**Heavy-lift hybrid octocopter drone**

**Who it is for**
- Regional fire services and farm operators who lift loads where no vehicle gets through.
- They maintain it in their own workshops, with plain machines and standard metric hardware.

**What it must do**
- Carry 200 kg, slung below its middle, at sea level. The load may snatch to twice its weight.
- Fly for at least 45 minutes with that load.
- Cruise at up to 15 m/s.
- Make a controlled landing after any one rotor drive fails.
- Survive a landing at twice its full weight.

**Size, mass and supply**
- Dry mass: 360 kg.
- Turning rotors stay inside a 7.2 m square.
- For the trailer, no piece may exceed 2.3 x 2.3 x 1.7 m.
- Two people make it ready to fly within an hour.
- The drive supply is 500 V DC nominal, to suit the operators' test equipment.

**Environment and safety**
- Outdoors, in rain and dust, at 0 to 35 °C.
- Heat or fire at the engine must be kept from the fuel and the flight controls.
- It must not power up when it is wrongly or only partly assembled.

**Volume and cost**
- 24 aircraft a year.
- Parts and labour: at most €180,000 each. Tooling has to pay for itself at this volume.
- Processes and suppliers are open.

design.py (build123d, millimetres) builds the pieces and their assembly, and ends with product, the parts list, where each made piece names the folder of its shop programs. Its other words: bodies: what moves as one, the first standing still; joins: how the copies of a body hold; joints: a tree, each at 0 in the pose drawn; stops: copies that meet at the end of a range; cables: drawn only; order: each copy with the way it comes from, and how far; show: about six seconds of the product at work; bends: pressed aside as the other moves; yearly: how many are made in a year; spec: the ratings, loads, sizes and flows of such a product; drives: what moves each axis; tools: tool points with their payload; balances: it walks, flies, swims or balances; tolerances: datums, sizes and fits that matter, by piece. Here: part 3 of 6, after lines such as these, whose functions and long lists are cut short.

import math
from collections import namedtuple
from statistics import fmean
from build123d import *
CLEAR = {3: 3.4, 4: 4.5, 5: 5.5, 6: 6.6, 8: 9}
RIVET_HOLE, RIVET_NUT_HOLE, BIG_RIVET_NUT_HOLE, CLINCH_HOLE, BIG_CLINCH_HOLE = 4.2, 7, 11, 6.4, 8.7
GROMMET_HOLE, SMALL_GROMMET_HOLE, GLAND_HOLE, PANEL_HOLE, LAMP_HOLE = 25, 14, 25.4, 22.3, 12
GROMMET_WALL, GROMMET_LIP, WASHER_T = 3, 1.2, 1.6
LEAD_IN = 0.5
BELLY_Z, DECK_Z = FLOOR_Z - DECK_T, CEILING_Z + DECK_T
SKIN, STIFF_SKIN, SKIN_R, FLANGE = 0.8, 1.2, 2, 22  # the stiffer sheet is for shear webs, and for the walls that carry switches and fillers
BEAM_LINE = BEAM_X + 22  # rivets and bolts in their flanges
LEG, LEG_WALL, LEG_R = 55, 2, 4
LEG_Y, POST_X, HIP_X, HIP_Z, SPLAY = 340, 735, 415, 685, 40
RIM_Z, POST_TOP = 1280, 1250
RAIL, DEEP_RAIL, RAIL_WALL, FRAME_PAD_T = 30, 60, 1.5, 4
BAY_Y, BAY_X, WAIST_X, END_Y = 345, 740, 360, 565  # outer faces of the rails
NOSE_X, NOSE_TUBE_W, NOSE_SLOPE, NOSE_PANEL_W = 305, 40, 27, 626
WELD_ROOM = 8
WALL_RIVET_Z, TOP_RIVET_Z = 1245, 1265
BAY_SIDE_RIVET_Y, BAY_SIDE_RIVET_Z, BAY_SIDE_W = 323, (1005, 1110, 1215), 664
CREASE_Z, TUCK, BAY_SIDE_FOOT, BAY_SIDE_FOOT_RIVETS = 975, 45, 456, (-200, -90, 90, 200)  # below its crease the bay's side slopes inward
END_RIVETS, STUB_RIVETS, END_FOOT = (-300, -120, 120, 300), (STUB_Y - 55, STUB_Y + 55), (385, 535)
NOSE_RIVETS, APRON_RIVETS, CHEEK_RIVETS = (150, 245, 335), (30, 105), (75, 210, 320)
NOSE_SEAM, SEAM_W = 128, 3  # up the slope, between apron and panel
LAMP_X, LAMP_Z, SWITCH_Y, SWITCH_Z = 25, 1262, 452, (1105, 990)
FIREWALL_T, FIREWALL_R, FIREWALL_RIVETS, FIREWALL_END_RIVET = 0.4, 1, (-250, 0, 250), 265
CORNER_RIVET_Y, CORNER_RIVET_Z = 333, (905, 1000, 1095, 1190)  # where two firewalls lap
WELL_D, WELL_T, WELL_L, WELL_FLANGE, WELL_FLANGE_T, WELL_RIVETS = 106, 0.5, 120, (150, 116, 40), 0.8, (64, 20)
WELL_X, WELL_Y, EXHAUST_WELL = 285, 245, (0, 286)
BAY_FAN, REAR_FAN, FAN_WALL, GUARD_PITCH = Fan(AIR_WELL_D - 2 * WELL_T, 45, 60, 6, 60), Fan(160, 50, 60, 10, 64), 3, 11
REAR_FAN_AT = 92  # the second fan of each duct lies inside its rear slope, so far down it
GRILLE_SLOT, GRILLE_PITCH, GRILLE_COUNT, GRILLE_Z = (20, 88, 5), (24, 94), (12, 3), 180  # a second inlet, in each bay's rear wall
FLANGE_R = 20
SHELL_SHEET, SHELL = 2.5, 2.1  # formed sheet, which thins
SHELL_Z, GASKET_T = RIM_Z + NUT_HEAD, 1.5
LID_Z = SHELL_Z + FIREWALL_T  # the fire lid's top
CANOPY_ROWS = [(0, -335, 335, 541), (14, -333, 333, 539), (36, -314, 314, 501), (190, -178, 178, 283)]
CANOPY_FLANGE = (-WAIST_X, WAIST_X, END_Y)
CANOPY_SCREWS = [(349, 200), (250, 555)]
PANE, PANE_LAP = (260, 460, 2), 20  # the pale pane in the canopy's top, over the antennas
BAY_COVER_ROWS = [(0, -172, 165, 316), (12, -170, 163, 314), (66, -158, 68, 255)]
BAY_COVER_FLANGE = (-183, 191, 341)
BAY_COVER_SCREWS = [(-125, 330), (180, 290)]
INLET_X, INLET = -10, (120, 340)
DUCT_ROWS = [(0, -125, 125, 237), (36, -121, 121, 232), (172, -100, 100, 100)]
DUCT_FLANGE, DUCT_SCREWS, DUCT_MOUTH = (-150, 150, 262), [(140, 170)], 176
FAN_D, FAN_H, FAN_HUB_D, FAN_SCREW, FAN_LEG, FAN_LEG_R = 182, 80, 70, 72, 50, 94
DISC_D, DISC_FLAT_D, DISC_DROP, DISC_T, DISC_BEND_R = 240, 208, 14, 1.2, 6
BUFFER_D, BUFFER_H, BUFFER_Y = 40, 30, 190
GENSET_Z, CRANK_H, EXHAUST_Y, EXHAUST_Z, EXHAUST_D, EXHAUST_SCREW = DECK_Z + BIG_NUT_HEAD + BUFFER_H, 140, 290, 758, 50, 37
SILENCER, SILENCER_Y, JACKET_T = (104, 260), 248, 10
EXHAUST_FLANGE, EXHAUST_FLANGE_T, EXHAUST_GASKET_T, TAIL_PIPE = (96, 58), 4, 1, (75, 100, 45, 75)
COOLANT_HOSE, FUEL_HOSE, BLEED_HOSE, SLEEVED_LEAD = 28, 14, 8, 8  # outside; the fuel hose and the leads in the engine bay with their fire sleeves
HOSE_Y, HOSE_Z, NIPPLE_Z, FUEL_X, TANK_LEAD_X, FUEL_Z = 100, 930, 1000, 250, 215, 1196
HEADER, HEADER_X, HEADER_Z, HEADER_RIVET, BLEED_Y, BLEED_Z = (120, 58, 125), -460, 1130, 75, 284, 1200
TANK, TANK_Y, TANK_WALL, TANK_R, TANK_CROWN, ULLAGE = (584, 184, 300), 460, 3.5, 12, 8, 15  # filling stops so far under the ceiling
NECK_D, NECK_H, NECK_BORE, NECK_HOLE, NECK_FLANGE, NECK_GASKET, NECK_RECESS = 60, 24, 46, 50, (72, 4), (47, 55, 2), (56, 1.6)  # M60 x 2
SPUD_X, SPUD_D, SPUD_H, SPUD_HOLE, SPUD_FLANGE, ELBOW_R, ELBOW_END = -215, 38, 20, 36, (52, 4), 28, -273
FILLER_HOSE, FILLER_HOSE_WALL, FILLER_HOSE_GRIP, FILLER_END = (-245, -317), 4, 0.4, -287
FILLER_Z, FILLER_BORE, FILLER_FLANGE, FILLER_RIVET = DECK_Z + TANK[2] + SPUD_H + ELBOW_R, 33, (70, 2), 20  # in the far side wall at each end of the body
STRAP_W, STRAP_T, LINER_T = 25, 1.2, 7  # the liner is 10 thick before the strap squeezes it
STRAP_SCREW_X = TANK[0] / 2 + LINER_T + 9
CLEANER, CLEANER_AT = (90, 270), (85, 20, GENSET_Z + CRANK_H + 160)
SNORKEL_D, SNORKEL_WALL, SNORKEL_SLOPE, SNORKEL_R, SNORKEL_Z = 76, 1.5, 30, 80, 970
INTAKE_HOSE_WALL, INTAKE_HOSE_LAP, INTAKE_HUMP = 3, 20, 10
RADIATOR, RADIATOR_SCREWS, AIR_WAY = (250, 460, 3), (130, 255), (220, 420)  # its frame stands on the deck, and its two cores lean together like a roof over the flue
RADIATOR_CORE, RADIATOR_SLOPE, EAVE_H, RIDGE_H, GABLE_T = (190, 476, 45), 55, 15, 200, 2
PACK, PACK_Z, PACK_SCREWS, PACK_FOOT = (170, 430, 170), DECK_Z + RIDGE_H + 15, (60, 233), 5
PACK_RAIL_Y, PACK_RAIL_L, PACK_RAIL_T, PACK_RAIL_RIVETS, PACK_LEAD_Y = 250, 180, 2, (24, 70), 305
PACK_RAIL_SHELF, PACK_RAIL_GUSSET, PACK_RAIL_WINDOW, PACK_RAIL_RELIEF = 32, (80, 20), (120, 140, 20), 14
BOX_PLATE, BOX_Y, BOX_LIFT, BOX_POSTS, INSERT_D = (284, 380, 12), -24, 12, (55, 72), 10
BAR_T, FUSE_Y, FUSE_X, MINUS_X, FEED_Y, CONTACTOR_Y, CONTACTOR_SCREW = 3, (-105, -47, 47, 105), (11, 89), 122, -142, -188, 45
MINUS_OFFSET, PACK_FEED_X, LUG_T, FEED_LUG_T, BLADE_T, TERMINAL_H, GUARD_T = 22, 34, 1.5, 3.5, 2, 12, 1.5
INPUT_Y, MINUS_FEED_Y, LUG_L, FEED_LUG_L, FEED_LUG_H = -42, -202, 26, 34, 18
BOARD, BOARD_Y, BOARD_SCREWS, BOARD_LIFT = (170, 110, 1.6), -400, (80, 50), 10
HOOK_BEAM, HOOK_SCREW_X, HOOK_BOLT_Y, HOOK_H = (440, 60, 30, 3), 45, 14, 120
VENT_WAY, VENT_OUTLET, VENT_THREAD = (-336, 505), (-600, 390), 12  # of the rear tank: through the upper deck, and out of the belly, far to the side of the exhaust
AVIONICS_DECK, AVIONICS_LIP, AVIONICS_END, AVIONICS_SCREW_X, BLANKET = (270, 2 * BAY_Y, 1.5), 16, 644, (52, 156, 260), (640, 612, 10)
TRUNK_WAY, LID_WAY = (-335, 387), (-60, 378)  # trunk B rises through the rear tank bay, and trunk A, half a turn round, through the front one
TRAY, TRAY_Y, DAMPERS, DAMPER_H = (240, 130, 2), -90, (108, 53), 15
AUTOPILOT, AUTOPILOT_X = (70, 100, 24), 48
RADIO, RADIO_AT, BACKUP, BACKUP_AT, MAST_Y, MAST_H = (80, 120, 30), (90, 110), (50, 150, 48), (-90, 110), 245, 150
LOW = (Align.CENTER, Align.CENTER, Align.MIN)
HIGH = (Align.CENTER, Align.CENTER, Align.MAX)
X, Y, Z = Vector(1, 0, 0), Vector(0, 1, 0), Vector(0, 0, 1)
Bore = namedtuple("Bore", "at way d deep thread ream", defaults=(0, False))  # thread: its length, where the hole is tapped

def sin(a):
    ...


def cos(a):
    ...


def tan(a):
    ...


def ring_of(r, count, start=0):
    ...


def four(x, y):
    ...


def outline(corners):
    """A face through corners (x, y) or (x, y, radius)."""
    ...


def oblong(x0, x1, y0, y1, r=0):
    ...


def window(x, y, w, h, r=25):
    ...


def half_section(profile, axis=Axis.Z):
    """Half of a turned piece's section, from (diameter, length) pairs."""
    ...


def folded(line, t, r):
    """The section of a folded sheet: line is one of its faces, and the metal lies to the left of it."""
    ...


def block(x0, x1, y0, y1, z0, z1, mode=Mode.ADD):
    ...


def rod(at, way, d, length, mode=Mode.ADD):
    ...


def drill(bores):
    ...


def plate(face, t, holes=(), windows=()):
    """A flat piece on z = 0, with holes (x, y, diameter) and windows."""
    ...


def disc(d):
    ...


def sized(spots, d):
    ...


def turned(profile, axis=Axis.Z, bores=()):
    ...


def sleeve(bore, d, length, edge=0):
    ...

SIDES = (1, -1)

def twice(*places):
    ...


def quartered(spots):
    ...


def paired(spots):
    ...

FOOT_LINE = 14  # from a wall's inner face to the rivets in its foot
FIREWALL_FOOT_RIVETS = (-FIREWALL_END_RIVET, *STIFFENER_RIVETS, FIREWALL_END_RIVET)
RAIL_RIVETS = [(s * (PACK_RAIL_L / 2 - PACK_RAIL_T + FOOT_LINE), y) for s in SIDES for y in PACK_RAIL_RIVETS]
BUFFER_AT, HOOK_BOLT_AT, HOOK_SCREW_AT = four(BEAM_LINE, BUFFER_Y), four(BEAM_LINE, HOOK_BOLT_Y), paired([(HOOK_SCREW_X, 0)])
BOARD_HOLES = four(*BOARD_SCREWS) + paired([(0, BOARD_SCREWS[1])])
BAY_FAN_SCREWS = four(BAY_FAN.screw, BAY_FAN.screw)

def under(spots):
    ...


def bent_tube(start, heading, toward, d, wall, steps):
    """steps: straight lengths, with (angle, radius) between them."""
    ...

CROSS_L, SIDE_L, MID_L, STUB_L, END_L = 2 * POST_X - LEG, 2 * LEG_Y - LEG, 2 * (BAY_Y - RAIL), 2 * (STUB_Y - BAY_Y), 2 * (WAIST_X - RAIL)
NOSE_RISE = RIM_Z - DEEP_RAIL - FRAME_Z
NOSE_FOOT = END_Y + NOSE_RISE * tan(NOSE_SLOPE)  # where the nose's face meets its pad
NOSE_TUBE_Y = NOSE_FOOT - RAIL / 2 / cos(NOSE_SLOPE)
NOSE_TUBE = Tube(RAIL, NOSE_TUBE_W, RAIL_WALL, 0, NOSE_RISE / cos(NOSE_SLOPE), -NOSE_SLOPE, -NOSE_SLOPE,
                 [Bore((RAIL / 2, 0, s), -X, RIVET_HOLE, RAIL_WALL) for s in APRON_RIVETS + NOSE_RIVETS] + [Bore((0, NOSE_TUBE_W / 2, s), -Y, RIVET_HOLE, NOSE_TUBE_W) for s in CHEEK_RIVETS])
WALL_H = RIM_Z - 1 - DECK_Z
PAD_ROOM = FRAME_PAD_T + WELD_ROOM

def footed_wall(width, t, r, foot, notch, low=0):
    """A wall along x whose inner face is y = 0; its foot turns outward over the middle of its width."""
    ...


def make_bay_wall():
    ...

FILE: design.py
def make_rear_bay_wall():
    with BuildPart() as wall:
        add(make_bay_wall())
        with BuildSketch(Plane.XZ):
            with Locations((0, GRILLE_Z)):
                with GridLocations(*GRILLE_PITCH, *GRILLE_COUNT):
                    RectangleRounded(*GRILLE_SLOT)
        extrude(amount=-SKIN, mode=Mode.SUBTRACT)
    return wall.part


# The four firewalls stand on the floor pan. They lap at the corners and are riveted there; their seams and notches are closed with fire sealant.
BEAM_UNDERSIDE = RIM_Z - DEEP_RAIL - DECK_Z - 1
TANK_FIREWALL_WAYS = [(FUEL_X, FUEL_Z, FUEL_HOSE), (TANK_LEAD_X, FUEL_Z, SLEEVED_LEAD)]
BAY_FIREWALL_WAYS = [(s * HOSE_Y, HOSE_Z, COOLANT_HOSE) for s in SIDES] + [(BLEED_Y, BLEED_Z, BLEED_HOSE)]


def firewall_holes(ways):
    return [Bore((x, 0, TOP_RIVET_Z - DECK_Z), Y, RIVET_HOLE, FIREWALL_T) for x in FIREWALL_RIVETS] + [Bore((x, FOOT_LINE, FIREWALL_T), Z, RIVET_HOLE, FIREWALL_T) for x in FIREWALL_FOOT_RIVETS] \
        + [Bore((x, 0, z - DECK_Z), Y, d + 2 * GROMMET_WALL, FIREWALL_T) for x, z, d in ways]

def make_tank_firewall():
    """Its ends fold back under the cross beam, against the bay firewalls."""
    half, relief = WAIST_X - FIREWALL_T, 3
    with BuildPart() as wall:
        extrude(Pos(0, 0, relief) * folded([(-half, -FLANGE), (-half, 0), (half, 0), (half, -FLANGE)], FIREWALL_T, FIREWALL_R), WALL_H - relief)
        extrude(Plane.YZ * folded([(0, 10), (0, FIREWALL_T), (FLANGE + 2, FIREWALL_T)], FIREWALL_T, FIREWALL_R), half - relief, both=True)
        for s in SIDES:
            block(s * (half - relief), s * WAIST_X, -FLANGE, 1, BEAM_UNDERSIDE, WALL_H, Mode.SUBTRACT)
            block(s * (WAIST_X - RAIL - WELD_ROOM), s * WAIST_X, -1, 1, RIM_Z - RAIL - WELD_ROOM - DECK_Z, WALL_H, Mode.SUBTRACT)
            drill([Bore((s * half, CORNER_RIVET_Y - BAY_Y, z - DECK_Z), s * X, RIVET_HOLE, FIREWALL_T) for z in CORNER_RIVET_Z])
        drill(firewall_holes(TANK_FIREWALL_WAYS))
    return wall.part


def make_bay_firewall():
    width = 2 * (BAY_Y - FIREWALL_R)
    with BuildPart() as wall:
        add(footed_wall(width, FIREWALL_T, FIREWALL_R, width, 0, FIREWALL_T))
        for s in SIDES:
            block(s * (MID_L / 2 - 1), s * BAY_Y, -1, 1, BEAM_UNDERSIDE, WALL_H, Mode.SUBTRACT)
            block(s * (MID_L / 2 - WELD_ROOM), s * BAY_Y, -1, 1, RIM_Z - RAIL - DECK_Z - 4, WALL_H, Mode.SUBTRACT)
        drill(firewall_holes(BAY_FIREWALL_WAYS) + [Bore((s * CORNER_RIVET_Y, 0, z - DECK_Z), Y, RIVET_HOLE, FIREWALL_T) for s in SIDES for z in CORNER_RIVET_Z])
    return wall.part


def make_bay_side():
    """The bay's outer panel, on the two posts; its top edge folds in toward the side rail, and its lower part slopes in between the posts to the deck."""
    height, crease, lip = POST_TOP - DECK_Z, CREASE_Z - DECK_Z, POST_X + LEG / 2 - BAY_X - 1
    slope = math.degrees(math.atan(TUCK / (crease - SKIN)))
    with BuildPart() as panel:
        extrude(Plane.XZ * folded([(-lip, height - SKIN), (0, height - SKIN), (0, crease), (-TUCK, SKIN), (-TUCK - FLANGE - 2, SKIN)], SKIN, SKIN_R), BAY_SIDE_W / 2, both=True)
        for s in SIDES:
            block(-lip, SKIN, s * (SIDE_L / 2 - WELD_ROOM), s * BAY_SIDE_W, height - WELD_ROOM, height, Mode.SUBTRACT)
            block(-2 * TUCK, SKIN, s * (SIDE_L / 2 - 1), s * BAY_SIDE_W, 0, crease + WELD_ROOM, Mode.SUBTRACT)
            with Locations(Pos(-TUCK, s * (BAY_SIDE_FOOT + BAY_SIDE_W) / 2, SKIN) * Rot(0, slope, 0)):  # over the posts' pads
                Box(2 * TUCK, BAY_SIDE_W, 2 * (PAD_ROOM + WELD_ROOM), mode=Mode.SUBTRACT)
        drill([Bore((0, s * BAY_SIDE_RIVET_Y, z - DECK_Z), X, RIVET_HOLE, SKIN) for s in SIDES for z in BAY_SIDE_RIVET_Z])
        drill([Bore((-TUCK - FOOT_LINE, y, 0), Z, RIVET_HOLE, SKIN) for y in BAY_SIDE_FOOT_RIVETS])
    return panel.part


def make_end_wall():
    """Wraps one end of the body; it is open behind the nose."""
    back, gap = BAY_Y + 2 - END_Y, NOSE_X + NOSE_TUBE_W / 2 + SKIN + 0.8
    foot = folded([(0, 10), (0, 0), (FLANGE + 2, 0)], STIFF_SKIN, SKIN_R)
    with BuildPart() as wall:
        extrude(Pos(0, 0, WELD_ROOM) * folded([(-WAIST_X, back), (-WAIST_X, 0), (WAIST_X, 0), (WAIST_X, back)], STIFF_SKIN, SKIN_R), WALL_H - WELD_ROOM)
        block(-gap, gap, -1, 2 * STIFF_SKIN, 0, RIM_Z - DEEP_RAIL - DECK_Z + 4, Mode.SUBTRACT)
        for s in SIDES:
            extrude(Plane((s * WAIST_X, sum(END_FOOT) / 2 - END_Y, 0), x_dir=s * X, z_dir=-s * Y) * foot, (END_FOOT[1] - END_FOOT[0]) / 2, both=True)
            drill([Bore((s * WAIST_X, y - END_Y, TOP_RIVET_Z - DECK_Z), s * X, RIVET_HOLE, STIFF_SKIN) for y in STUB_RIVETS])
            drill([Bore((s * (WAIST_X + FOOT_LINE), y - END_Y, 0), Z, RIVET_HOLE, STIFF_SKIN) for y in STUB_RIVETS] + [Bore((s * LAMP_X, 0, LAMP_Z - DECK_Z), Y, LAMP_HOLE, STIFF_SKIN)])
        drill([Bore((x, 0, WALL_RIVET_Z - DECK_Z), Y, RIVET_HOLE, STIFF_SKIN) for x in END_RIVETS])
        drill([Bore((WAIST_X, SWITCH_Y - END_Y, z - DECK_Z), X, PANEL_HOLE, STIFF_SKIN) for z in SWITCH_Z])
        drill([Bore((-WAIST_X, TANK_Y - END_Y + y, FILLER_Z - DECK_Z + z), -X, d, STIFF_SKIN) for y, z, d in [(0, 0, SPUD_D + 2)] + sized(four(FILLER_RIVET, FILLER_RIVET), RIVET_HOLE)])
    return wall.part


def nose_sheet(low, high, rivets):
    """Its y runs up the slope."""
    return plate(oblong(-NOSE_PANEL_W / 2, NOSE_PANEL_W / 2, low, high, 3), SKIN, [(s * NOSE_X, y, RIVET_HOLE) for s in SIDES for y in rivets])


def make_nose_panel():
    return nose_sheet(NOSE_SEAM + SEAM_W / 2, NOSE_TUBE.length - 14, NOSE_RIVETS)


def make_nose_apron():
    return nose_sheet(2, NOSE_SEAM - SEAM_W / 2, APRON_RIVETS)


CHEEK_RIVET_AT = [(NOSE_TUBE_Y - END_Y - s * sin(NOSE_SLOPE), FRAME_PAD_T + s * cos(NOSE_SLOPE)) for s in CHEEK_RIVETS]


def make_nose_cheek():
    top, step, tip = FRAME_PAD_T + NOSE_RISE - WELD_ROOM, 85, NOSE_FOOT - END_Y - WELD_ROOM * tan(NOSE_SLOPE)
    return plate(outline([(-6, 1), (step, 1), (step, PAD_ROOM + 2, 3), (tip - 1, PAD_ROOM + 2, 2), (WELD_ROOM * tan(NOSE_SLOPE), top), (-30, top), (-30, top - 60), (-6, top - 110)]),
                 SKIN, sized(CHEEK_RIVET_AT, RIVET_HOLE))


# ================================================================ formed shells
def faceted(rows, corner, edge, grow=0, knuckle=0):
    """A frustum through rows, grown by a wall, with round corners and edges; knuckle rounds its lowest crease."""
    lines = []
    for column, sign in ((1, -1), (2, 1), (3, 1)):
        slopes = [(sign * (b[column] - a[column])) / (b[0] - a[0]) for a, b in zip(rows, rows[1:])]
        lines.append([(sign * a[column] - m * a[0] + grow * math.hypot(1, m), m) for a, m in zip(rows, slopes)])
    heights = [rows[0][0]] + [r[0] + 0.55 * grow for r in rows[1:-1]] + [rows[-1][0] + grow]
    with BuildPart() as form:
        sections = []
        for k, z in enumerate(heights):
            left, right, side = (fmean(c + m * z for c, m in line[max(k - 1, 0):k + 1]) for line in lines)
            sections.append(Pos(0, 0, z) * oblong(-left, right, -side, side, corner + 0.9 * grow))
        loft(sections, ruled=True)
        fillet(form.faces().sort_by(Axis.Z)[-1].edges(), edge + grow)
        if knuckle:
            fillet(form.edges().filter_by_position(Axis.Z, heights[1] - 0.01, heights[1] + 0.01), knuckle + grow)
    return form.part


def shell(rows, flange, corner, edge, wall, holes, windows=(), knuckle=0):
    with BuildPart() as piece:
        extrude(oblong(flange[0], flange[1], -flange[2], flange[2], FLANGE_R), wall)
        add(faceted(rows, corner, edge, wall, knuckle))
        add(faceted(rows, corner, edge, 0, knuckle), mode=Mode.SUBTRACT)
        for face in windows:
            extrude(Pos(0, 0, rows[-1][0] - 1) * face, wall + 2, dir=Z, mode=Mode.SUBTRACT)
        drill(holes)
    return piece.part


SHELL_CORNER, SHELL_EDGE, KNUCKLE, DUCT_SHEET, DUCT_WALL = 22, 8, 12, 3, 1.8
CANOPY_SCREW_AT = quartered(CANOPY_SCREWS)
BAY_COVER_SCREW_AT = [(x, s * y) for x, y in BAY_COVER_SCREWS for s in SIDES]
CANOPY_BORES = [Bore((x, y, SHELL), -Z, 6.5, SHELL) for x, y in CANOPY_SCREW_AT]
BAY_COVER_BORES = [Bore((x, y, SHELL), -Z, 6.5, SHELL) for x, y in BAY_COVER_SCREW_AT]
DUCT_H = DUCT_ROWS[-1][0] + DUCT_WALL
DUCT_BORES = [Bore((x, y, DUCT_WALL), -Z, 6.5, DUCT_WALL) for x, y in quartered(DUCT_SCREWS)] + [Bore((x, y, DUCT_H), -Z, CLEAR[5], DUCT_WALL) for x, y in four(FAN_SCREW, FAN_SCREW)]
SLOPE_TOP, SLOPE_END = (Vector(0, -y, z) for z, _, _, y in DUCT_ROWS[1:])
SLOPE_WAY = (SLOPE_END - SLOPE_TOP).normalized()
REAR_FAN_SEAT = Plane(SLOPE_TOP + SLOPE_WAY * REAR_FAN_AT, x_dir=X, z_dir=SLOPE_WAY.cross(X))  # on the inside of the slope, looking in
REAR_FAN_SCREWS = four(REAR_FAN.screw, REAR_FAN.screw)
SLOPE_BORES = [Bore(REAR_FAN_SEAT.from_local_coords((x, y, -DUCT_WALL)), REAR_FAN_SEAT.z_dir, CLEAR[5], DUCT_WALL) for x, y in REAR_FAN_SCREWS]


def pane_opening():
    return window(0, 0, PANE[0] - 2 * PANE_LAP, PANE[1] - 2 * PANE_LAP, 15)


def make_canopy():
    return shell(CANOPY_ROWS, CANOPY_FLANGE, SHELL_CORNER, SHELL_EDGE, SHELL, CANOPY_BORES, [pane_opening()], KNUCKLE)


def make_canopy_pane():
    return plate(window(0, 0, *PANE[:2], 25), PANE[2])


def make_bay_cover():
    return shell(BAY_COVER_ROWS, BAY_COVER_FLANGE, SHELL_CORNER, SHELL_EDGE, SHELL, BAY_COVER_BORES, [window(INLET_X, 0, *INLET, 10)])


def make_air_duct():
    with BuildPart() as duct:
        add(shell(DUCT_ROWS, DUCT_FLANGE, SHELL_CORNER, SHELL_EDGE, DUCT_WALL, DUCT_BORES, [disc(DUCT_MOUTH)]))
        extrude(REAR_FAN_SEAT * disc(REAR_FAN.bore), 2 * DUCT_WALL, both=True, mode=Mode.SUBTRACT)
        for b in SLOPE_BORES:
            rod(b.at - b.way, b.way, b.d, b.deep + 2, Mode.SUBTRACT)
    return duct.part


def make_canopy_gasket():
    return plate(oblong(-WAIST_X, WAIST_X, -END_Y, END_Y, FLANGE_R), GASKET_T, sized(CANOPY_SCREW_AT, 12), [window(0, 0, 2 * (WAIST_X - 22), 2 * (END_Y - 22), 20)])


DISC_SCREWS = ring_of(FAN_LEG_R, 3, 60)
DISC_MANDREL = [(0, 0), (DISC_FLAT_D / 2, 0), (DISC_D / 2, DISC_DROP)]
DISC_BORES = [Bore((x, y, -DISC_T), Z, CLEAR[5], DISC_T) for x, y in DISC_SCREWS]


def make_splash_disc():
    """Keeps spray and stones out of the fan, and turns its air outward."""
    with BuildPart() as piece:
        revolve(Plane.XZ * folded(DISC_MANDREL[::-1], DISC_T, DISC_BEND_R), Axis.Z)
        drill(DISC_BORES)
    return piece.part


# ================================================================ power plant
def tank_body(inset):
    """Its sides are crowned; neck and filler spud are welded into its flat top, between the two straps."""
    length, width, height = TANK
    side = [(width / 2 - TANK_CROWN - inset, inset, TANK_R + 2 - inset), (width / 2 - inset, height / 2, 2000), (width / 2 - TANK_CROWN - inset, height - inset, TANK_R + 2 - inset)]
    with BuildPart() as tank:
        extrude(Plane.YZ * outline(side + [(-y, z, r) for y, z, r in side[::-1]]), length / 2 - inset, both=True)
        fillet(tank.faces().filter_by(Axis.X).edges(), TANK_R - inset)
    return tank.part


TANK_BORES = [Bore((x, 0, TANK[2]), -Z, d, TANK_WALL) for x, d in ((0, NECK_HOLE), (SPUD_X, SPUD_HOLE))]


def make_fuel_tank():
    with BuildPart() as tank:
        add(tank_body(0))
        add(tank_body(TANK_WALL), mode=Mode.SUBTRACT)
        drill(TANK_BORES)
    return tank.part


def make_tank_strap():
    x, z, foot = TANK[0] / 2 + LINER_T, TANK[2] + LINER_T, STRAP_SCREW_X + 10
    line = [(-foot, 0), (-x, 0), (-x, z), (x, z), (x, 0), (foot, 0)]
    radii = [0, SKIN_R, TANK_R + LINER_T, TANK_R + LINER_T, SKIN_R, 0]
    with BuildPart() as strap:
        extrude(Plane.XZ * folded(line, STRAP_T, radii), STRAP_W / 2, both=True)
        drill([Bore((s * STRAP_SCREW_X, 0, 0), Z, CLEAR[5], STRAP_T) for s in SIDES])
    return strap.part


def make_strap_liner():
    """As the strap squeezes it."""
    x, z, low = TANK[0] / 2, TANK[2], 2 * TANK_R
    with BuildPart() as liner:
        extrude(Plane.XZ * folded([(-x, low), (-x, z), (x, z), (x, low)], LINER_T, TANK_R), STRAP_W / 2, both=True)
    return liner.part


NUT_L = 14  # of the ring nut's thread
HEAD_TOP, HEAD_OFF, SPOUT_Z, VENT_NIPPLE_Z = 4, 15, 12, 10


def make_tank_neck():
    """Its flange is spin-welded to the tank's top, z = 0; the recess in its rim holds the gasket."""
    (d, t), (recess, deep), spigot = NECK_FLANGE, NECK_RECESS, NECK_HOLE - 0.2
    return turned([(NECK_BORE, -TANK_WALL), (spigot, -TANK_WALL), (spigot, 0), (d, 0), (d, t), (NECK_D, t), (NECK_D, NECK_H), (recess, NECK_H), (recess, NECK_H - deep), (NECK_BORE, NECK_H - deep)])


def make_tank_head():
    """Its ring nut draws it onto the neck's rim, z = 0. The pump stands in a swirl pot on the tank's floor, and the vent's float shuts when the tank is full or overturned."""
    floor, level = TANK_WALL + 3 - TANK[2] - NECK_H, -NECK_H - TANK_WALL - ULLAGE
    with BuildPart() as head:
        revolve(half_section([(0, 0), (NECK_D, 0), (NECK_D, -NUT_L), (NECK_FLANGE[0], -NUT_L), (NECK_FLANGE[0], HEAD_TOP, 2), (0, HEAD_TOP)]), Axis.Z)
        with PolarLocations(NECK_FLANGE[0] / 2 + 2, 12, 15):
            with Locations((0, 0, -NUT_L)):
                Cylinder(4, NUT_L + HEAD_TOP, align=LOW, mode=Mode.SUBTRACT)
        rod((0, 0, floor), Z, NECK_BORE - 2, 110)
        rod((0, -14, 0), -Z, 10, -floor - 100)
        rod((0, 11, 0), -Z, 18, -level)
        rod((0, -HEAD_OFF, 0), Z, 24, 34)  # shut-off and non-return valve
        rod((0, -HEAD_OFF, SPOUT_Z), X, 9, 24)
        rod((0, HEAD_OFF, 0), Z, 26, 16)
        rod((0, HEAD_OFF, VENT_NIPPLE_Z), -X, 6, 30)
    return head.part


def hose_bead(end, way):
    """The outside of a 38 spigot, from its tip."""
    return [(SPUD_D - 1, end), (SPUD_D + 1, end + 3 * way), (SPUD_D, end + 5 * way)]


def make_filler_spud():
    """Its flange is welded to the tank's top, z = 0. Its dip tube ends at the highest level, so that the room above stays empty."""
    (d, t), bore, dip, end, height = SPUD_FLANGE, SPUD_D - 6, -TANK_WALL - ULLAGE, ELBOW_END - SPUD_X, SPUD_H + ELBOW_R
    with BuildPart() as spud:
        revolve(half_section([(bore, dip), (SPUD_HOLE - 0.2, dip), (SPUD_HOLE - 0.2, 0), (d, 0), (d, t), (bore, t)]), Axis.Z)
        add(bent_tube((0, 0, t), Z, -X, SPUD_D, 3, [SPUD_H - t, (90, ELBOW_R), -end - ELBOW_R - 5]))
        revolve(Pos(0, 0, height) * half_section([(bore, end + 5), (bore, end)] + hose_bead(end, 1), Axis.X), Axis((0, 0, height), X))
    return spud.part


def make_filler_hose():
    """A band clamp behind each bead draws its bore tight."""
    d, length = SPUD_D + 2 * FILLER_HOSE_WALL, FILLER_HOSE[0] - FILLER_HOSE[1]
    with BuildPart() as hose:
        revolve(half_section(sleeve(SPUD_D - 2 * FILLER_HOSE_GRIP, d, length)), Axis.Z)
        for low in (6, length - 18):
            revolve(half_section([(band, z + low) for band, z in sleeve(d - 1, d + 2, 12)]), Axis.Z)
    return hose.part


def make_flame_arrester():
    """Its flange lies under the belly, z = 0; the vent hose goes on its nipple."""
    with BuildPart() as body:
        revolve(half_section([(0, -24), (18, -24), (18, -6), (0, -6)]), Axis.Z)
        hexagon(19, -6, 0)
        rod((0, 0, 0), Z, VENT_THREAD, 10)
        rod((0, 0, 10), Z, 6, 14)
        drill([Bore((0, 0, -24), Z, 14, 3), Bore((0, 0, -24), Z, 4, 48)])
    return body.part


FILLER_LIP, FILLER_CAP_IN = 12, 12


def make_filler_neck():
    (d, t), inside = FILLER_FLANGE, -WAIST_X - STIFF_SKIN - FILLER_END
    return turned([(FILLER_BORE, inside)] + hose_bead(inside, 1) + [(SPUD_D, 0), (d, 0), (d, t), (44, t), (44, FILLER_LIP), (FILLER_BORE, FILLER_LIP)],
                  bores=[Bore((x, y, 0), Z, RIVET_HOLE, t) for x, y in four(FILLER_RIVET, FILLER_RIVET)])


def make_filler_cap():
    with BuildPart() as cap:
        revolve(half_section([(0, -FILLER_CAP_IN), (FILLER_BORE - 2, -FILLER_CAP_IN), (FILLER_BORE, 1 - FILLER_CAP_IN), (FILLER_BORE, 0), (50, 0), (50, 14, 3), (0, 14)]), Axis.Z)
        with PolarLocations(28, 8):
            Cylinder(5, 14, align=LOW, mode=Mode.SUBTRACT)
    return cap.part


def make_header_tank():
    """The coolant's highest point; its back is y = 0."""
    w, deep, h = HEADER
    with BuildPart() as tank:
        extrude(oblong(-w / 2, w / 2, -deep - 2, -1, 12), h)
        block(-HEADER_RIVET - 9, HEADER_RIVET + 9, -2, 0, WALL_RIVET_Z - HEADER_Z - 20, h)
        rod((-25, BLEED_Y - MID_L / 2, h), Z, 32, 14)
        rod((-25, BLEED_Y - MID_L / 2, h + 14), Z, 46, 8)  # pressure cap
        rod((25, BLEED_Y - MID_L / 2, 0), -Z, 10, 15)
        rod((w / 2, BLEED_Y - MID_L / 2, BLEED_Z - HEADER_Z), X, 5, 12)
        drill([Bore((s * HEADER_RIVET, 0, WALL_RIVET_Z - HEADER_Z), -Y, RIVET_HOLE, 2) for s in SIDES])
    return tank.part


def make_pack_rail():
    """A web with a shelf for the pack. Its sides fold back as gussets, which stand on feet of their own."""
    height, half, t, relief, (base, tip) = PACK_Z - DECK_Z, PACK_RAIL_L / 2, PACK_RAIL_T, PACK_RAIL_RELIEF, PACK_RAIL_GUSSET
    foot = folded([(0, 2 * relief), (0, 0), (FLANGE + 2, 0)], t, SKIN_R)
    with BuildPart() as piece:
        extrude(Pos(0, 0, relief) * folded([(-half, base), (-half, 0), (half, 0), (half, base)], t, SKIN_R), height - 2 * relief)
        extrude(Plane.YZ * outline([(base, 2 * relief), (base, height - relief), (tip, height - relief)]), half, both=True, mode=Mode.SUBTRACT)
        extrude(Plane.YZ * folded([(-PACK_RAIL_SHELF, height - t), (0, height - t), (0, height - 2 * relief)], t, SKIN_R), half - relief, both=True)
        for s in SIDES:
            extrude(Plane((s * (half - t), (relief + base) / 2, 0), x_dir=s * X, z_dir=-s * Y) * foot, (base - relief) / 2, both=True)
        extrude(Plane.XZ * window(0, height / 2, *PACK_RAIL_WINDOW), t, both=True, mode=Mode.SUBTRACT)
        drill([Bore((x, y, 0), Z, RIVET_HOLE, t) for x, y in RAIL_RIVETS])
        drill([Bore((s * PACK_SCREWS[0], PACK_SCREWS[1] - PACK_RAIL_Y, height), -Z, BIG_CLINCH_HOLE, t) for s in SIDES])
    return piece.part


def make_battery_pack():
    w, length, h = PACK
    with BuildPart() as pack:
        extrude(window(0, 0, w, length, 10), h)
        with Locations((0, 0, 15)):
            with GridLocations(w, 50, 2, 8):
                Box(6, 38, h - 30, align=LOW, mode=Mode.SUBTRACT)
        extrude(window(0, 0, w, 2 * PACK_SCREWS[1] + 24, 10), PACK_FOOT)
        extrude(Plane.YZ * folded([(-80, h), (-80, h + 32), (80, h + 32), (80, h)], 10, 10), 12, both=True)  # handle
        rod((0, -length / 2, h - 50), -Y, 36, 22)  # power and monitor plug
        drill([Bore((x, y, 0), Z, CLEAR[6], PACK_FOOT) for x, y in four(*PACK_SCREWS)])
    return pack.part


RADIATOR_PORT_X, RADIATOR_PORT_L, FILL_PORT = -135, 38, (-158, -150, 50)
TUBE_PITCH, FIN_W = 15, 9  # of the cores, whose fins are left out


def make_radiator():
    """A tank runs along each eave, and one along the ridge, with the bleed screw. Its small port takes the header tank's hose; on the other side it is capped."""
    (w, length, t), (rise, core_l, thick), port_z = RADIATOR, RADIATOR_CORE, HOSE_Z - DECK_Z
    up, out = Vector(-cos(RADIATOR_SLOPE), sin(RADIATOR_SLOPE)), Vector(sin(RADIATOR_SLOPE), cos(RADIATOR_SLOPE))
    eave = Vector(AIR_WAY[0] / 2, EAVE_H)
    low, high, peak = eave + out * thick, eave + out * thick + up * rise, eave + up * rise
    roof = [(w / 2, t), (low.X, EAVE_H), (low.X, low.Y), (high.X, high.Y), (high.X - 10, RIDGE_H)]
    room = [(eave.X, t + GABLE_T), (eave.X, eave.Y), (peak.X, peak.Y)]
    with BuildPart() as radiator:
        extrude(window(0, 0, w, length, 6), t)
        for half, reach, mode in ((roof, core_l / 2 + GABLE_T, Mode.ADD), (room, core_l / 2, Mode.SUBTRACT)):
            extrude(Plane.XZ * outline(half + [(-x, z) for x, z in half[::-1]]), reach, both=True, mode=mode)
        extrude(window(0, 0, *AIR_WAY), EAVE_H, mode=Mode.SUBTRACT)
        with Locations(*twice(Pos((low.X + peak.X) / 2, 0, (low.Y + peak.Y) / 2) * Rot(0, RADIATOR_SLOPE, 0))):
            with GridLocations(0, TUBE_PITCH, 1, core_l // TUBE_PITCH):
                Box(rise - 4, FIN_W, thick + 2, mode=Mode.SUBTRACT)
        for x, y in four(*RADIATOR_SCREWS):
            extrude(window(x, y - math.copysign(12, y), 24, 48, 4), t)
        for s in SIDES:
            rod((RADIATOR_PORT_X, s * HOSE_Y, EAVE_H), Z, 26, port_z - EAVE_H + 13)
            rod((RADIATOR_PORT_X, s * HOSE_Y, port_z), -X, 20, RADIATOR_PORT_L)
        block(FILL_PORT[0] - 7, RADIATOR_PORT_X, FILL_PORT[1] - 7, FILL_PORT[1] + 7, EAVE_H, 2 * EAVE_H)
        rod((*FILL_PORT[:2], EAVE_H), Z, 10, FILL_PORT[2] - EAVE_H)
        rod((0, 0, RIDGE_H), Z, 12, 6)
        drill([Bore((x, y, 0), Z, CLEAR[5], t) for x, y in four(*RADIATOR_SCREWS)])
    return radiator.part


FAN_THREADS = [Bore((x, y, 0), -Z, 5, 10, 10) for x, y in four(FAN_SCREW, FAN_SCREW)] + [Bore((x, y, -FAN_H - FAN_LEG), Z, 5, 12, 12) for x, y in DISC_SCREWS]


def make_cooling_fan():
    with BuildPart() as fan:
        extrude(window(0, 0, FAN_D + 6, FAN_D + 6, 24), -12)
        Cylinder(FAN_D / 2, FAN_H, align=HIGH)
        block(-FAN_D / 2 - 30, -FAN_D / 2 + 10, -35, 35, -FAN_H + 20, -35)  # its speed controller
        Cylinder(DUCT_MOUTH / 2, FAN_H, align=HIGH, mode=Mode.SUBTRACT)
        rod((0, 0, -10), -Z, FAN_HUB_D, FAN_H - 30)
        with Locations((0, 0, -FAN_H / 2)):
            with PolarLocations((DUCT_MOUTH + FAN_HUB_D) / 4, 7):
                Box((DUCT_MOUTH - FAN_HUB_D) / 2 + 2, 40, 2.5, rotation=(35, 0, 0))
        for x, y in DISC_SCREWS:
            rod((x, y, 10 - FAN_H), -Z, 12, FAN_LEG + 10)
        drill(FAN_THREADS)
    return fan.part


REAR_FAN_THREADS = [Bore((x, y, 0), Z, 5, REAR_FAN.flange, REAR_FAN.flange) for x, y in REAR_FAN_SCREWS]


def axial_fan(fan, bores):
    """It blows out through its flange, z = 0, past a finger guard; motor and controller lie in its hub."""
    bore, hub, height, flange, screw = fan
    with BuildPart() as piece:
        with BuildSketch():
            Circle(bore / 2 + FAN_WALL + 1)
            RectangleRounded(2 * screw + 16, 2 * screw + 16, 8)
        extrude(amount=flange)
        Cylinder(bore / 2 + FAN_WALL, height, align=LOW)
        Cylinder(bore / 2, height, align=LOW, mode=Mode.SUBTRACT)
        Cylinder(bore / 2 + 2, 1.5, align=LOW, mode=Mode.SUBTRACT)
        rod((0, 0, 2), Z, hub, height - 2)
        with Locations((0, 0, 0.6 * height)):
            with PolarLocations((bore + hub) / 4, 7):
                Box((bore - hub) / 2 + 2, 36, 2, rotation=(35, 0, 0))
        with BuildSketch(Plane.XY.offset(2)):
            for r in range(round(bore / 2) - GUARD_PITCH, hub // 2, -GUARD_PITCH):
                Circle(r + 0.5)
                Circle(r - 0.5, mode=Mode.SUBTRACT)
            with PolarLocations(0, 2, 0, 180):
                Rectangle(bore + FAN_WALL, 2)
        extrude(amount=3)
        drill(bores)
    return piece.part


def make_rear_cooling_fan():
    return axial_fan(REAR_FAN, REAR_FAN_THREADS)


def make_engine_bay_fan():
    return axial_fan(BAY_FAN, [Bore((x, y, 0), Z, CLEAR[5], BAY_FAN.flange) for x, y in BAY_FAN_SCREWS])


INTAKE_HOSE_Z = BELLY_Z + WELL_L - INTAKE_HOSE_LAP


def make_intake_hose():
    """Its hump takes up the engine's shake; a band clamp at each end draws its bore tight."""
    lap, length = INTAKE_HOSE_LAP, SNORKEL_Z + INTAKE_HOSE_LAP - INTAKE_HOSE_Z
    low, high, wall = WELL_D - 2 * FILLER_HOSE_GRIP, SNORKEL_D - 2 * FILLER_HOSE_GRIP, 2 * INTAKE_HOSE_WALL
    crest = length - lap - 2 * INTAKE_HUMP
    bore = [(low, 0), (low, lap + 4), (high, crest - 1.5 * INTAKE_HUMP), (high + 2 * INTAKE_HUMP, crest), (high, crest + 1.5 * INTAKE_HUMP), (high, length)]
    with BuildPart() as hose:
        revolve(half_section(bore + [(d + wall, z) for d, z in bore[::-1]]), Axis.Z)
        for d, start in ((low + wall, 3), (high + wall, length - 15)):
            revolve(half_section([(band, z + start) for band, z in sleeve(d - 1, d + 2, 12)]), Axis.Z)
    return hose.part


FOOT_T, STUB_FLANGE_T, NIPPLE_X, FUEL_INLET_X, BLEED_NIPPLE = 10, 10, 175, 60, (-70, 85, 1186)
INVERTER, INVERTER_Z, AUXILIARY, AUXILIARY_Y, AUXILIARY_LEAD_Z = (200, 105, 170), 985, (120, 75, 40), -175, 1186
STUB_THREADS = [Bore((s * EXHAUST_SCREW, EXHAUST_Y, EXHAUST_Z - GENSET_Z), Z, 6, STUB_FLANGE_T, STUB_FLANGE_T) for s in SIDES]
SNORKEL_RUN, SNORKEL_CORNER = (WELL_X - CLEANER_AT[0]) / cos(SNORKEL_SLOPE), SNORKEL_R * tan(45 - SNORKEL_SLOPE / 2)
SNORKEL = ((CLEANER_AT[0], WELL_Y, CLEANER_AT[2] - GENSET_Z), Vector(cos(SNORKEL_SLOPE), 0, -sin(SNORKEL_SLOPE)), Vector(-sin(SNORKEL_SLOPE), 0, -cos(SNORKEL_SLOPE)), SNORKEL_D, SNORKEL_WALL,
           [SNORKEL_RUN - SNORKEL_CORNER, (90 - SNORKEL_SLOPE, SNORKEL_R), CLEANER_AT[2] - SNORKEL_RUN * sin(SNORKEL_SLOPE) - SNORKEL_CORNER - SNORKEL_Z])

def make_engine():
    """A twin-rotor engine on its cradle, with engine control and an air cleaner, whose snorkel points down at its well; silencer and down pipe lie in an insulating jacket."""
    with BuildPart() as engine:
        with BuildSketch(Plane.XZ.offset(20)):
            with Locations((0, CRANK_H)):
                RectangleRounded(290, 250, 105)
        extrude(amount=-210)
        for y in (-20, 75, 170):  # end and middle housings
            extrude(Plane.XZ.offset(-y) * window(0, CRANK_H, 306, 266, 110), -20)
        for s in SIDES:
            extrude(window(0, s * BUFFER_Y, 2 * BEAM_LINE + 44, 44, 10), FOOT_T)
            block(s * 110, s * 140, -BUFFER_Y, BUFFER_Y, 0, FOOT_T + 6)
            block(s * 110, s * 135, -10, 180, 0, 70)
            rod((s * 120, HOSE_Y, NIPPLE_Z - GENSET_Z), s * X, 20, NIPPLE_X - 120)
        rod((-FUEL_INLET_X, 0, FUEL_Z - GENSET_Z), X, 9, 2 * FUEL_INLET_X)
        block(-30, 30, -18, 60, CRANK_H + 120, CRANK_H + 180)  # fuel filter, pressure regulator and engine control
        rod((-40, BLEED_NIPPLE[1], CRANK_H + 120), Z, 14, BLEED_NIPPLE[2] - GENSET_Z - CRANK_H - 114)
        rod((BLEED_NIPPLE[0], BLEED_NIPPLE[1], BLEED_NIPPLE[2] - GENSET_Z), X, 5, 30)
        rod((*CLEANER_AT[:2], CLEANER_AT[2] - GENSET_Z), Y, *CLEANER)
        add(bent_tube(*SNORKEL))
        block(60, 110, 60, 140, CRANK_H + 90, CRANK_H + 130)
        rod((-SILENCER[1] / 2 - JACKET_T, SILENCER_Y, CRANK_H - 10), X, SILENCER[0] + 2 * JACKET_T, SILENCER[1] + 2 * JACKET_T)
        rod((0, EXHAUST_Y, EXHAUST_Z + STUB_FLANGE_T + 4 - GENSET_Z), Z, EXHAUST_D + 2 * JACKET_T, GENSET_Z - EXHAUST_Z + CRANK_H - 30)
        rod((0, EXHAUST_Y, EXHAUST_Z - GENSET_Z), Z, EXHAUST_D, GENSET_Z - EXHAUST_Z + CRANK_H - 20)
        extrude(Pos(0, 0, EXHAUST_Z - GENSET_Z) * window(0, EXHAUST_Y, *EXHAUST_FLANGE, 20), STUB_FLANGE_T)
        drill([Bore((0, EXHAUST_Y, EXHAUST_Z - GENSET_Z), Z, EXHAUST_D - 4, 200)] + STUB_THREADS + [Bore((x, y, 0), Z, CLEAR[8], FOOT_T) for x, y in BUFFER_AT])
    return engine.part


def make_generator():
    """With its inverter on the far end, which rectifies, and also cranks the engine from the packs. The box on top makes the 24 V for engine control, ignition and fuel pumps."""
    with BuildPart() as generator:
        rod((0, -20, CRANK_H), -Y, 256, 140)
        with Locations(Plane((0, -90, CRANK_H), z_dir=Y)):
            with PolarLocations(128, 24, 7.5):
                Box(10, 12, 100, mode=Mode.SUBTRACT)
        extrude(Plane.XZ.offset(160) * window(0, INVERTER_Z - GENSET_Z + INVERTER[2] / 2, INVERTER[0], INVERTER[2], 12), INVERTER[1])
        extrude(Pos(0, 0, INVERTER_Z + INVERTER[2] - GENSET_Z) * window(0, AUXILIARY_Y - AUXILIARY[1] / 2, *AUXILIARY[:2], 8), AUXILIARY[2])
        for s in SIDES:
            rod((s * 100, -HOSE_Y, NIPPLE_Z - GENSET_Z), s * X, 20, NIPPLE_X - 100)
    return generator.part


TAIL_PIPE_PATH = ((0, 0, 0), -Z, Y, EXHAUST_D, 1.2, [TAIL_PIPE[0], (TAIL_PIPE[2], TAIL_PIPE[1]), TAIL_PIPE[3]])


def make_tail_pipe():
    return bent_tube(*TAIL_PIPE_PATH)


def exhaust_plate(t):
    return plate(window(0, 0, *EXHAUST_FLANGE, 20), t, [(0, 0, EXHAUST_D - 4)] + sized(paired([(EXHAUST_SCREW, 0)]), CLEAR[6]))


def make_exhaust_flange():
    return exhaust_plate(EXHAUST_FLANGE_T)


def make_exhaust_gasket():
    return exhaust_plate(EXHAUST_GASKET_T)


def make_cargo_hook():
    with BuildPart() as hook:
        extrude(window(0, 0, 2 * HOOK_SCREW_X + 30, 40, 8), -18)
        extrude(Plane.XZ * outline([(-55, -10), (55, -10), (55, -70, 10), (-10, -70, 14), (-10, -98, 12), (50, -98, 4), (56, -80, 3), (62, -82, 3), (58, -HOOK_H, 16), (-45, -HOOK_H, 25)]), 14, both=True)
        block(40, 46, -5, 5, -97, -68)  # keeper
        drill(HOOK_THREADS)
    return hook.part


HOOK_THREADS = [Bore((x, y, 0), -Z, 8, 16, 16) for x, y in HOOK_SCREW_AT]

# ================================================================ electrics
FUSE_SCREW_AT = [(s * FUSE_X[0], y) for s in SIDES for y in FUSE_Y] + [(0, FEED_Y)]
BRANCH_AT = [(s * FUSE_X[1], y) for s in SIDES for y in FUSE_Y]
RETURN_AT = [(s * MINUS_X, y + math.copysign(MINUS_OFFSET, -y)) for s in SIDES for y in FUSE_Y]
RETURN_FEED_AT = [(s * MINUS_X, FEED_Y) for s in SIDES] + [(-MINUS_X, MINUS_FEED_Y)]
PACK_FEED_AT = [(s * PACK_FEED_X, FEED_Y) for s in SIDES]
CONTACTOR_SCREW_AT = [(s * CONTACTOR_SCREW, CONTACTOR_Y) for s in SIDES]
INSERT_AT = FUSE_SCREW_AT + PACK_FEED_AT + BRANCH_AT + RETURN_AT + RETURN_FEED_AT + CONTACTOR_SCREW_AT  # the bars bear on brass inserts, so that no laminate is clamped
BOX_BORES = [Bore((x, y, BOX_PLATE[2]), -Z, INSERT_D, BOX_PLATE[2], BOX_PLATE[2]) for x, y in INSERT_AT] + [Bore((x, y, BOX_PLATE[2]), -Z, CLEAR[5], BOX_PLATE[2]) for x, y in four(*BOX_POSTS)]


def make_busbar_plate():
    with BuildPart() as piece:
        extrude(window(0, BOX_Y, *BOX_PLATE[:2], 12), BOX_PLATE[2])
        drill(BOX_BORES)
    return piece.part


def make_plus_busbar():
    """The packs' leads land on its wide end, past the generator's contactor."""
    half = [(PACK_FEED_X + 12, FEED_Y - 12, 4), (PACK_FEED_X + 12, FEED_Y + 12, 4), (22, FEED_Y + 12, 4), (22, FUSE_Y[-1] + 14, 4)]
    return plate(outline(half + [(-x, y, r) for x, y, r in half[::-1]]), BAR_T, sized(FUSE_SCREW_AT + PACK_FEED_AT, CLEAR[6]))


def make_minus_busbar():
    a, b, top = MINUS_X - 14, MINUS_X + 14, BOX_Y + BOX_PLATE[1] / 2 - 5
    ends = (RETURN_FEED_AT[0][1] - 12, RETURN_FEED_AT[2][1] - 12)
    return plate(outline([(a, ends[0], 4), (b, ends[0], 4), (b, top, 12), (-b, top, 12), (-b, ends[1], 4), (-a, ends[1], 4), (-a, top - 28, 6), (a, top - 28, 6)]),
                 BAR_T, sized(RETURN_AT + RETURN_FEED_AT, CLEAR[6]))


def make_busbar_guard():
    """Covers the inserts' live ends on the back of the plate."""
    return plate(window(0, BOX_Y, *BOX_PLATE[:2], 12), GUARD_T, sized(four(*BOX_POSTS), CLEAR[5]))


def make_branch_fuse():
    """Its inner blade lies on the busbar, its outer one in its own terminal block, which lifts the lug 9 clear of the minus bar."""
    span = FUSE_X[1] - FUSE_X[0]
    with BuildPart() as fuse:
        rod((span / 2 - 22, 0, BAR_T + 11), X, 26, 44)
        block(-9, span + 9, -9, 9, BAR_T, BAR_T + BLADE_T)
        block(span - 9, span + 9, -9, 9, 0, TERMINAL_H)
        drill([Bore((x, 0, 0), Z, CLEAR[6], TERMINAL_H) for x in (0, span)])
    return fuse.part


def make_main_contactor():
    with BuildPart() as contactor:
        extrude(window(0, 0, 70, 56, 10), 55)
        extrude(window(0, 0, 2 * CONTACTOR_SCREW + 20, 24, 8), BAR_T + BLADE_T)
        block(-10, 10, 0, FEED_Y - CONTACTOR_Y + 9, BAR_T, BAR_T + BLADE_T)
        block(-30, 30, INPUT_Y - 10, 0, 8, 30)  # terminal block: the generator's lead, and the converters' fused outputs
        drill([Bore((x, y - CONTACTOR_Y, 0), Z, CLEAR[6], BAR_T + BLADE_T) for x, y in CONTACTOR_SCREW_AT + [(0, FEED_Y)]])
    return contactor.part


def make_cable_lug():
    with BuildPart() as lug:
        extrude(oblong(-6.5, 12, -6.5, 6.5, 5), LUG_T)
        rod((9, 0, 5), X, 10, LUG_L - 9)
        drill([Bore((0, 0, 0), Z, 6.4, LUG_T)])
    return lug.part


def make_generator_lug():
    """Its barrel turns round the plate's edge."""
    with BuildPart() as lug:
        extrude(oblong(-10, FEED_LUG_L + 7, -9, 9, 6), FEED_LUG_T)
        rod((FEED_LUG_L, 0, 0), -Z, 14, FEED_LUG_H)
        drill([Bore((0, 0, 0), Z, 6.4, FEED_LUG_T)])
    return lug.part


GLAND_THREAD, GLAND_THREAD_L = 25, 9


def make_feed_gland():
    with BuildPart() as gland:
        revolve(half_section([(0, -GLAND_THREAD_L), (GLAND_THREAD, -GLAND_THREAD_L), (GLAND_THREAD, 0), (29, 0), (29, 24, 6), (0, 24)]), Axis.Z)
        hexagon(30, 0, 5)
        rod((0, 0, -GLAND_THREAD_L), Z, 15, 40, Mode.SUBTRACT)
    return gland.part


# its sockets, on the board
BOARD_PLUGS = {"converter A": (64, 44), "converter B": (-64, 44), "trunk A": (40, 44), "trunk B": (-40, 44), "engine": (17, 44), "contactor": (-17, 44),
               "stop A": (75, 32), "stop B": (75, 17), "key A": (-75, 32), "key B": (-75, 17), "battery": (-75, -28),
               "ring A right": (75, 2), "ring A left": (-75, -13), "ring B right": (75, -13), "ring B left": (-75, 2),
               "pack right": (62, -44), "pack left": (-62, -44), "service right": (40, -44), "service left": (-40, -44), "hook": (-18, -44), "radar": (18, -44)}


def make_hub_board():
    return plate(window(0, 0, *BOARD[:2], 3), BOARD[2], sized(BOARD_HOLES, 3.2))


AVIONICS_Z = LID_Z + AVIONICS_DECK[2]
AVIONICS_SCREW_AT = quartered([(x, BAY_Y - RAIL / 2) for x in AVIONICS_SCREW_X])
DAMPER_AT = [(x, TRAY_Y + y) for x, y in four(*DAMPERS)]
MASTS = paired([(0, MAST_Y)])
AUTOPILOTS = [(s * AUTOPILOT_X, TRAY_Y) for s in SIDES]
TRAY_Z = AVIONICS_Z + DAMPER_H
UNIT_SCREW_AT = under(MASTS + [RADIO_AT, BACKUP_AT])
AVIONICS_HOLES = sized(AVIONICS_SCREW_AT, CLEAR[5]) + sized(DAMPER_AT + UNIT_SCREW_AT, CLEAR[4])


def make_fire_lid():
    """Covers the engine bay and both tank bays, and bears on the heads of the rails' nuts."""
    return plate(window(0, 0, 2 * WAIST_X, 2 * END_Y, FLANGE_R), FIREWALL_T, AVIONICS_HOLES + sized(CANOPY_SCREW_AT, CLEAR[5]) + sized(paired([LID_WAY]), GROMMET_HOLE))


def make_lid_seal():
    """Follows every rail, so that it parts the three bays from each other and from the canopy."""
    bays = [window(0, 0, END_L, MID_L, 5)] + [window(0, s * (BAY_Y + END_Y - RAIL) / 2, END_L, END_Y - RAIL - BAY_Y, 5) for s in SIDES]
    return plate(window(0, 0, 2 * WAIST_X, 2 * END_Y, FLANGE_R), GASKET_T, sized(AVIONICS_SCREW_AT + CANOPY_SCREW_AT, 12), bays)


def make_avionics_deck():
    """Bridges the engine bay on top of the lid; its edges fold up, and its ends press the lid onto the cross beams."""
    w, length, t = AVIONICS_DECK
    with BuildPart() as deck:
        extrude(Plane.XZ * folded([(-w / 2, AVIONICS_LIP), (-w / 2, 0), (w / 2, 0), (w / 2, AVIONICS_LIP)], t, SKIN_R), MID_L / 2 - WELD_ROOM, both=True)
        extrude(window(0, 0, w - 12, length - RAIL, 0), t)
        for s in SIDES:
            extrude(window(0, s * (length - RAIL) / 2, AVIONICS_END, RAIL, 8), t)
        drill([Bore((x, y, 0), Z, d, t) for x, y, d in AVIONICS_HOLES])
    return deck.part


def make_heat_blanket():
    """Under the lid, punched round the screw heads."""
    return plate(window(0, 0, *BLANKET[:2], 8), BLANKET[2], sized(DAMPER_AT + UNIT_SCREW_AT, 12))


def make_sensor_tray():
    return plate(window(0, 0, *TRAY[:2], 8), TRAY[2], sized(four(*DAMPERS) + under(paired([(AUTOPILOT_X, 0)])), CLEAR[4]))


UNIT_THREADS = [Bore((x, y, 0), Z, 4, 8, 8) for x, y in under([(0, 0)])]


def unit_box(size, fins=0, aerials=0):
    """A cased unit with a socket in each end."""
    w, length, h = size
    with BuildPart() as case:
        extrude(window(0, 0, w, length, 5), h)
        chamfer(case.faces().sort_by(Axis.Z)[-1].edges(), 1.5)
        if fins:
            with Locations((0, 0, h)):
                with GridLocations(w / (fins + 1), 0, fins, 1):
                    Box(w / (fins + 1) - 3, length, 18, mode=Mode.SUBTRACT)
        block(-15, 15, -length / 2 - 6, length / 2 + 6, 6, 18)
        for s in SIDES[:aerials]:
            rod((s * (w / 2 - 12), length / 2 - 12, h - 2), Z, 10, 115)
        drill(UNIT_THREADS)
    return case.part


def make_satellite_antenna():
    return turned([(0, 0), (56, 0), (56, 10), (14, 10), (14, MAST_H - 24), (64, MAST_H - 20), (64, MAST_H, 10), (0, MAST_H)], bores=UNIT_THREADS)


def make_status_lamp():
    return turned([(0, -RAIL - 8), (LAMP_HOLE, -RAIL - 8), (LAMP_HOLE, 0), (22, 0), (22, 3), (16, 7, 3), (0, 7)])


BARREL = [(0, -13), (22, -13), (22, 0), (29.5, 0)]  # a 22 mm panel fitting


def make_stop_button_body():
    return turned(BARREL + [(29.5, 11, 1.2), (0, 11)])


def make_stop_button_head():
    return turned([(0, 11), (18, 11), (18, 20), (40, 20, 1.5), (40, 39, 9), (0, 39)])


def make_key_switch():
    with BuildPart() as switch:
        revolve(half_section(BARREL + [(29.5, 11, 1.2), (20, 11), (20, 20), (0, 20)]), Axis.Z)
        block(-1, 1, -6, 6, 14, 20, Mode.SUBTRACT)
    return switch.part


def make_service_socket():
    return turned([(0, -30), (18, -30), (18, -13)] + BARREL[1:] + [(29.5, 4), (26, 4), (26, 18, 2), (0, 18)])


def make_panel_nut():
    with BuildPart() as nut:
        revolve(half_section(sleeve(22, 29, 6)), Axis.Z)
        with PolarLocations(14.5, 4):
            Box(2.5, 4, 6, align=LOW, mode=Mode.SUBTRACT)
    return nut.part


def make_contact_block():
    with BuildPart() as contacts:
        block(-14.5, 14.5, -14.5, 14.5, -19, -13)
        block(-10, 10, -19, 19, -47, -19)
    return contacts.part


# ================================================================ standard parts
CAP_HEAD = {3: (5.5, 2.5), 4: (7, 3), 5: (8.5, 4), 6: (10, 5), 8: (13, 6)}  # head, key
BUTTON_HEAD = {4: (7.6, 2.2, 2.5), 5: (9.5, 2.75, 3)}  # head, height, key


def hexagon(across, z0, z1, mode=Mode.ADD):
    extrude(Pos(0, 0, z0) * outline(ring_of(across / 2 / cos(30), 6)), z1 - z0, dir=Z, mode=mode)


def screw(d, length, head, height, key):
    with BuildPart() as piece:
        revolve(half_section([(0, -length), (d - 1, -length), (d, LEAD_IN - length), (d, 0)] + head + [(0, height)]), Axis.Z)
        hexagon(key, 0.45 * height, height, Mode.SUBTRACT)
    return piece.part


def cap_screw(d, length):
    head, key = CAP_HEAD[d]
    return screw(d, length, [(head, 0), (head, 0.9 * d), (head - 0.2 * d, d)], d, key)


def button_screw(d, length):
    head, height, key = BUTTON_HEAD[d]
    return screw(d, length, [(head, 0), (head, 0.15 * height), (0.85 * head, 0.5 * height), (0.45 * head, height)], height, key)


def hex_nut(d, across, height, collar=0):
    with BuildPart() as nut:
        hexagon(across, 0, height)
        if collar:
            rod((0, 0, height), Z, across - 1, collar)
        rod((0, 0, 0), Z, d, height + collar, Mode.SUBTRACT)
    return nut.part
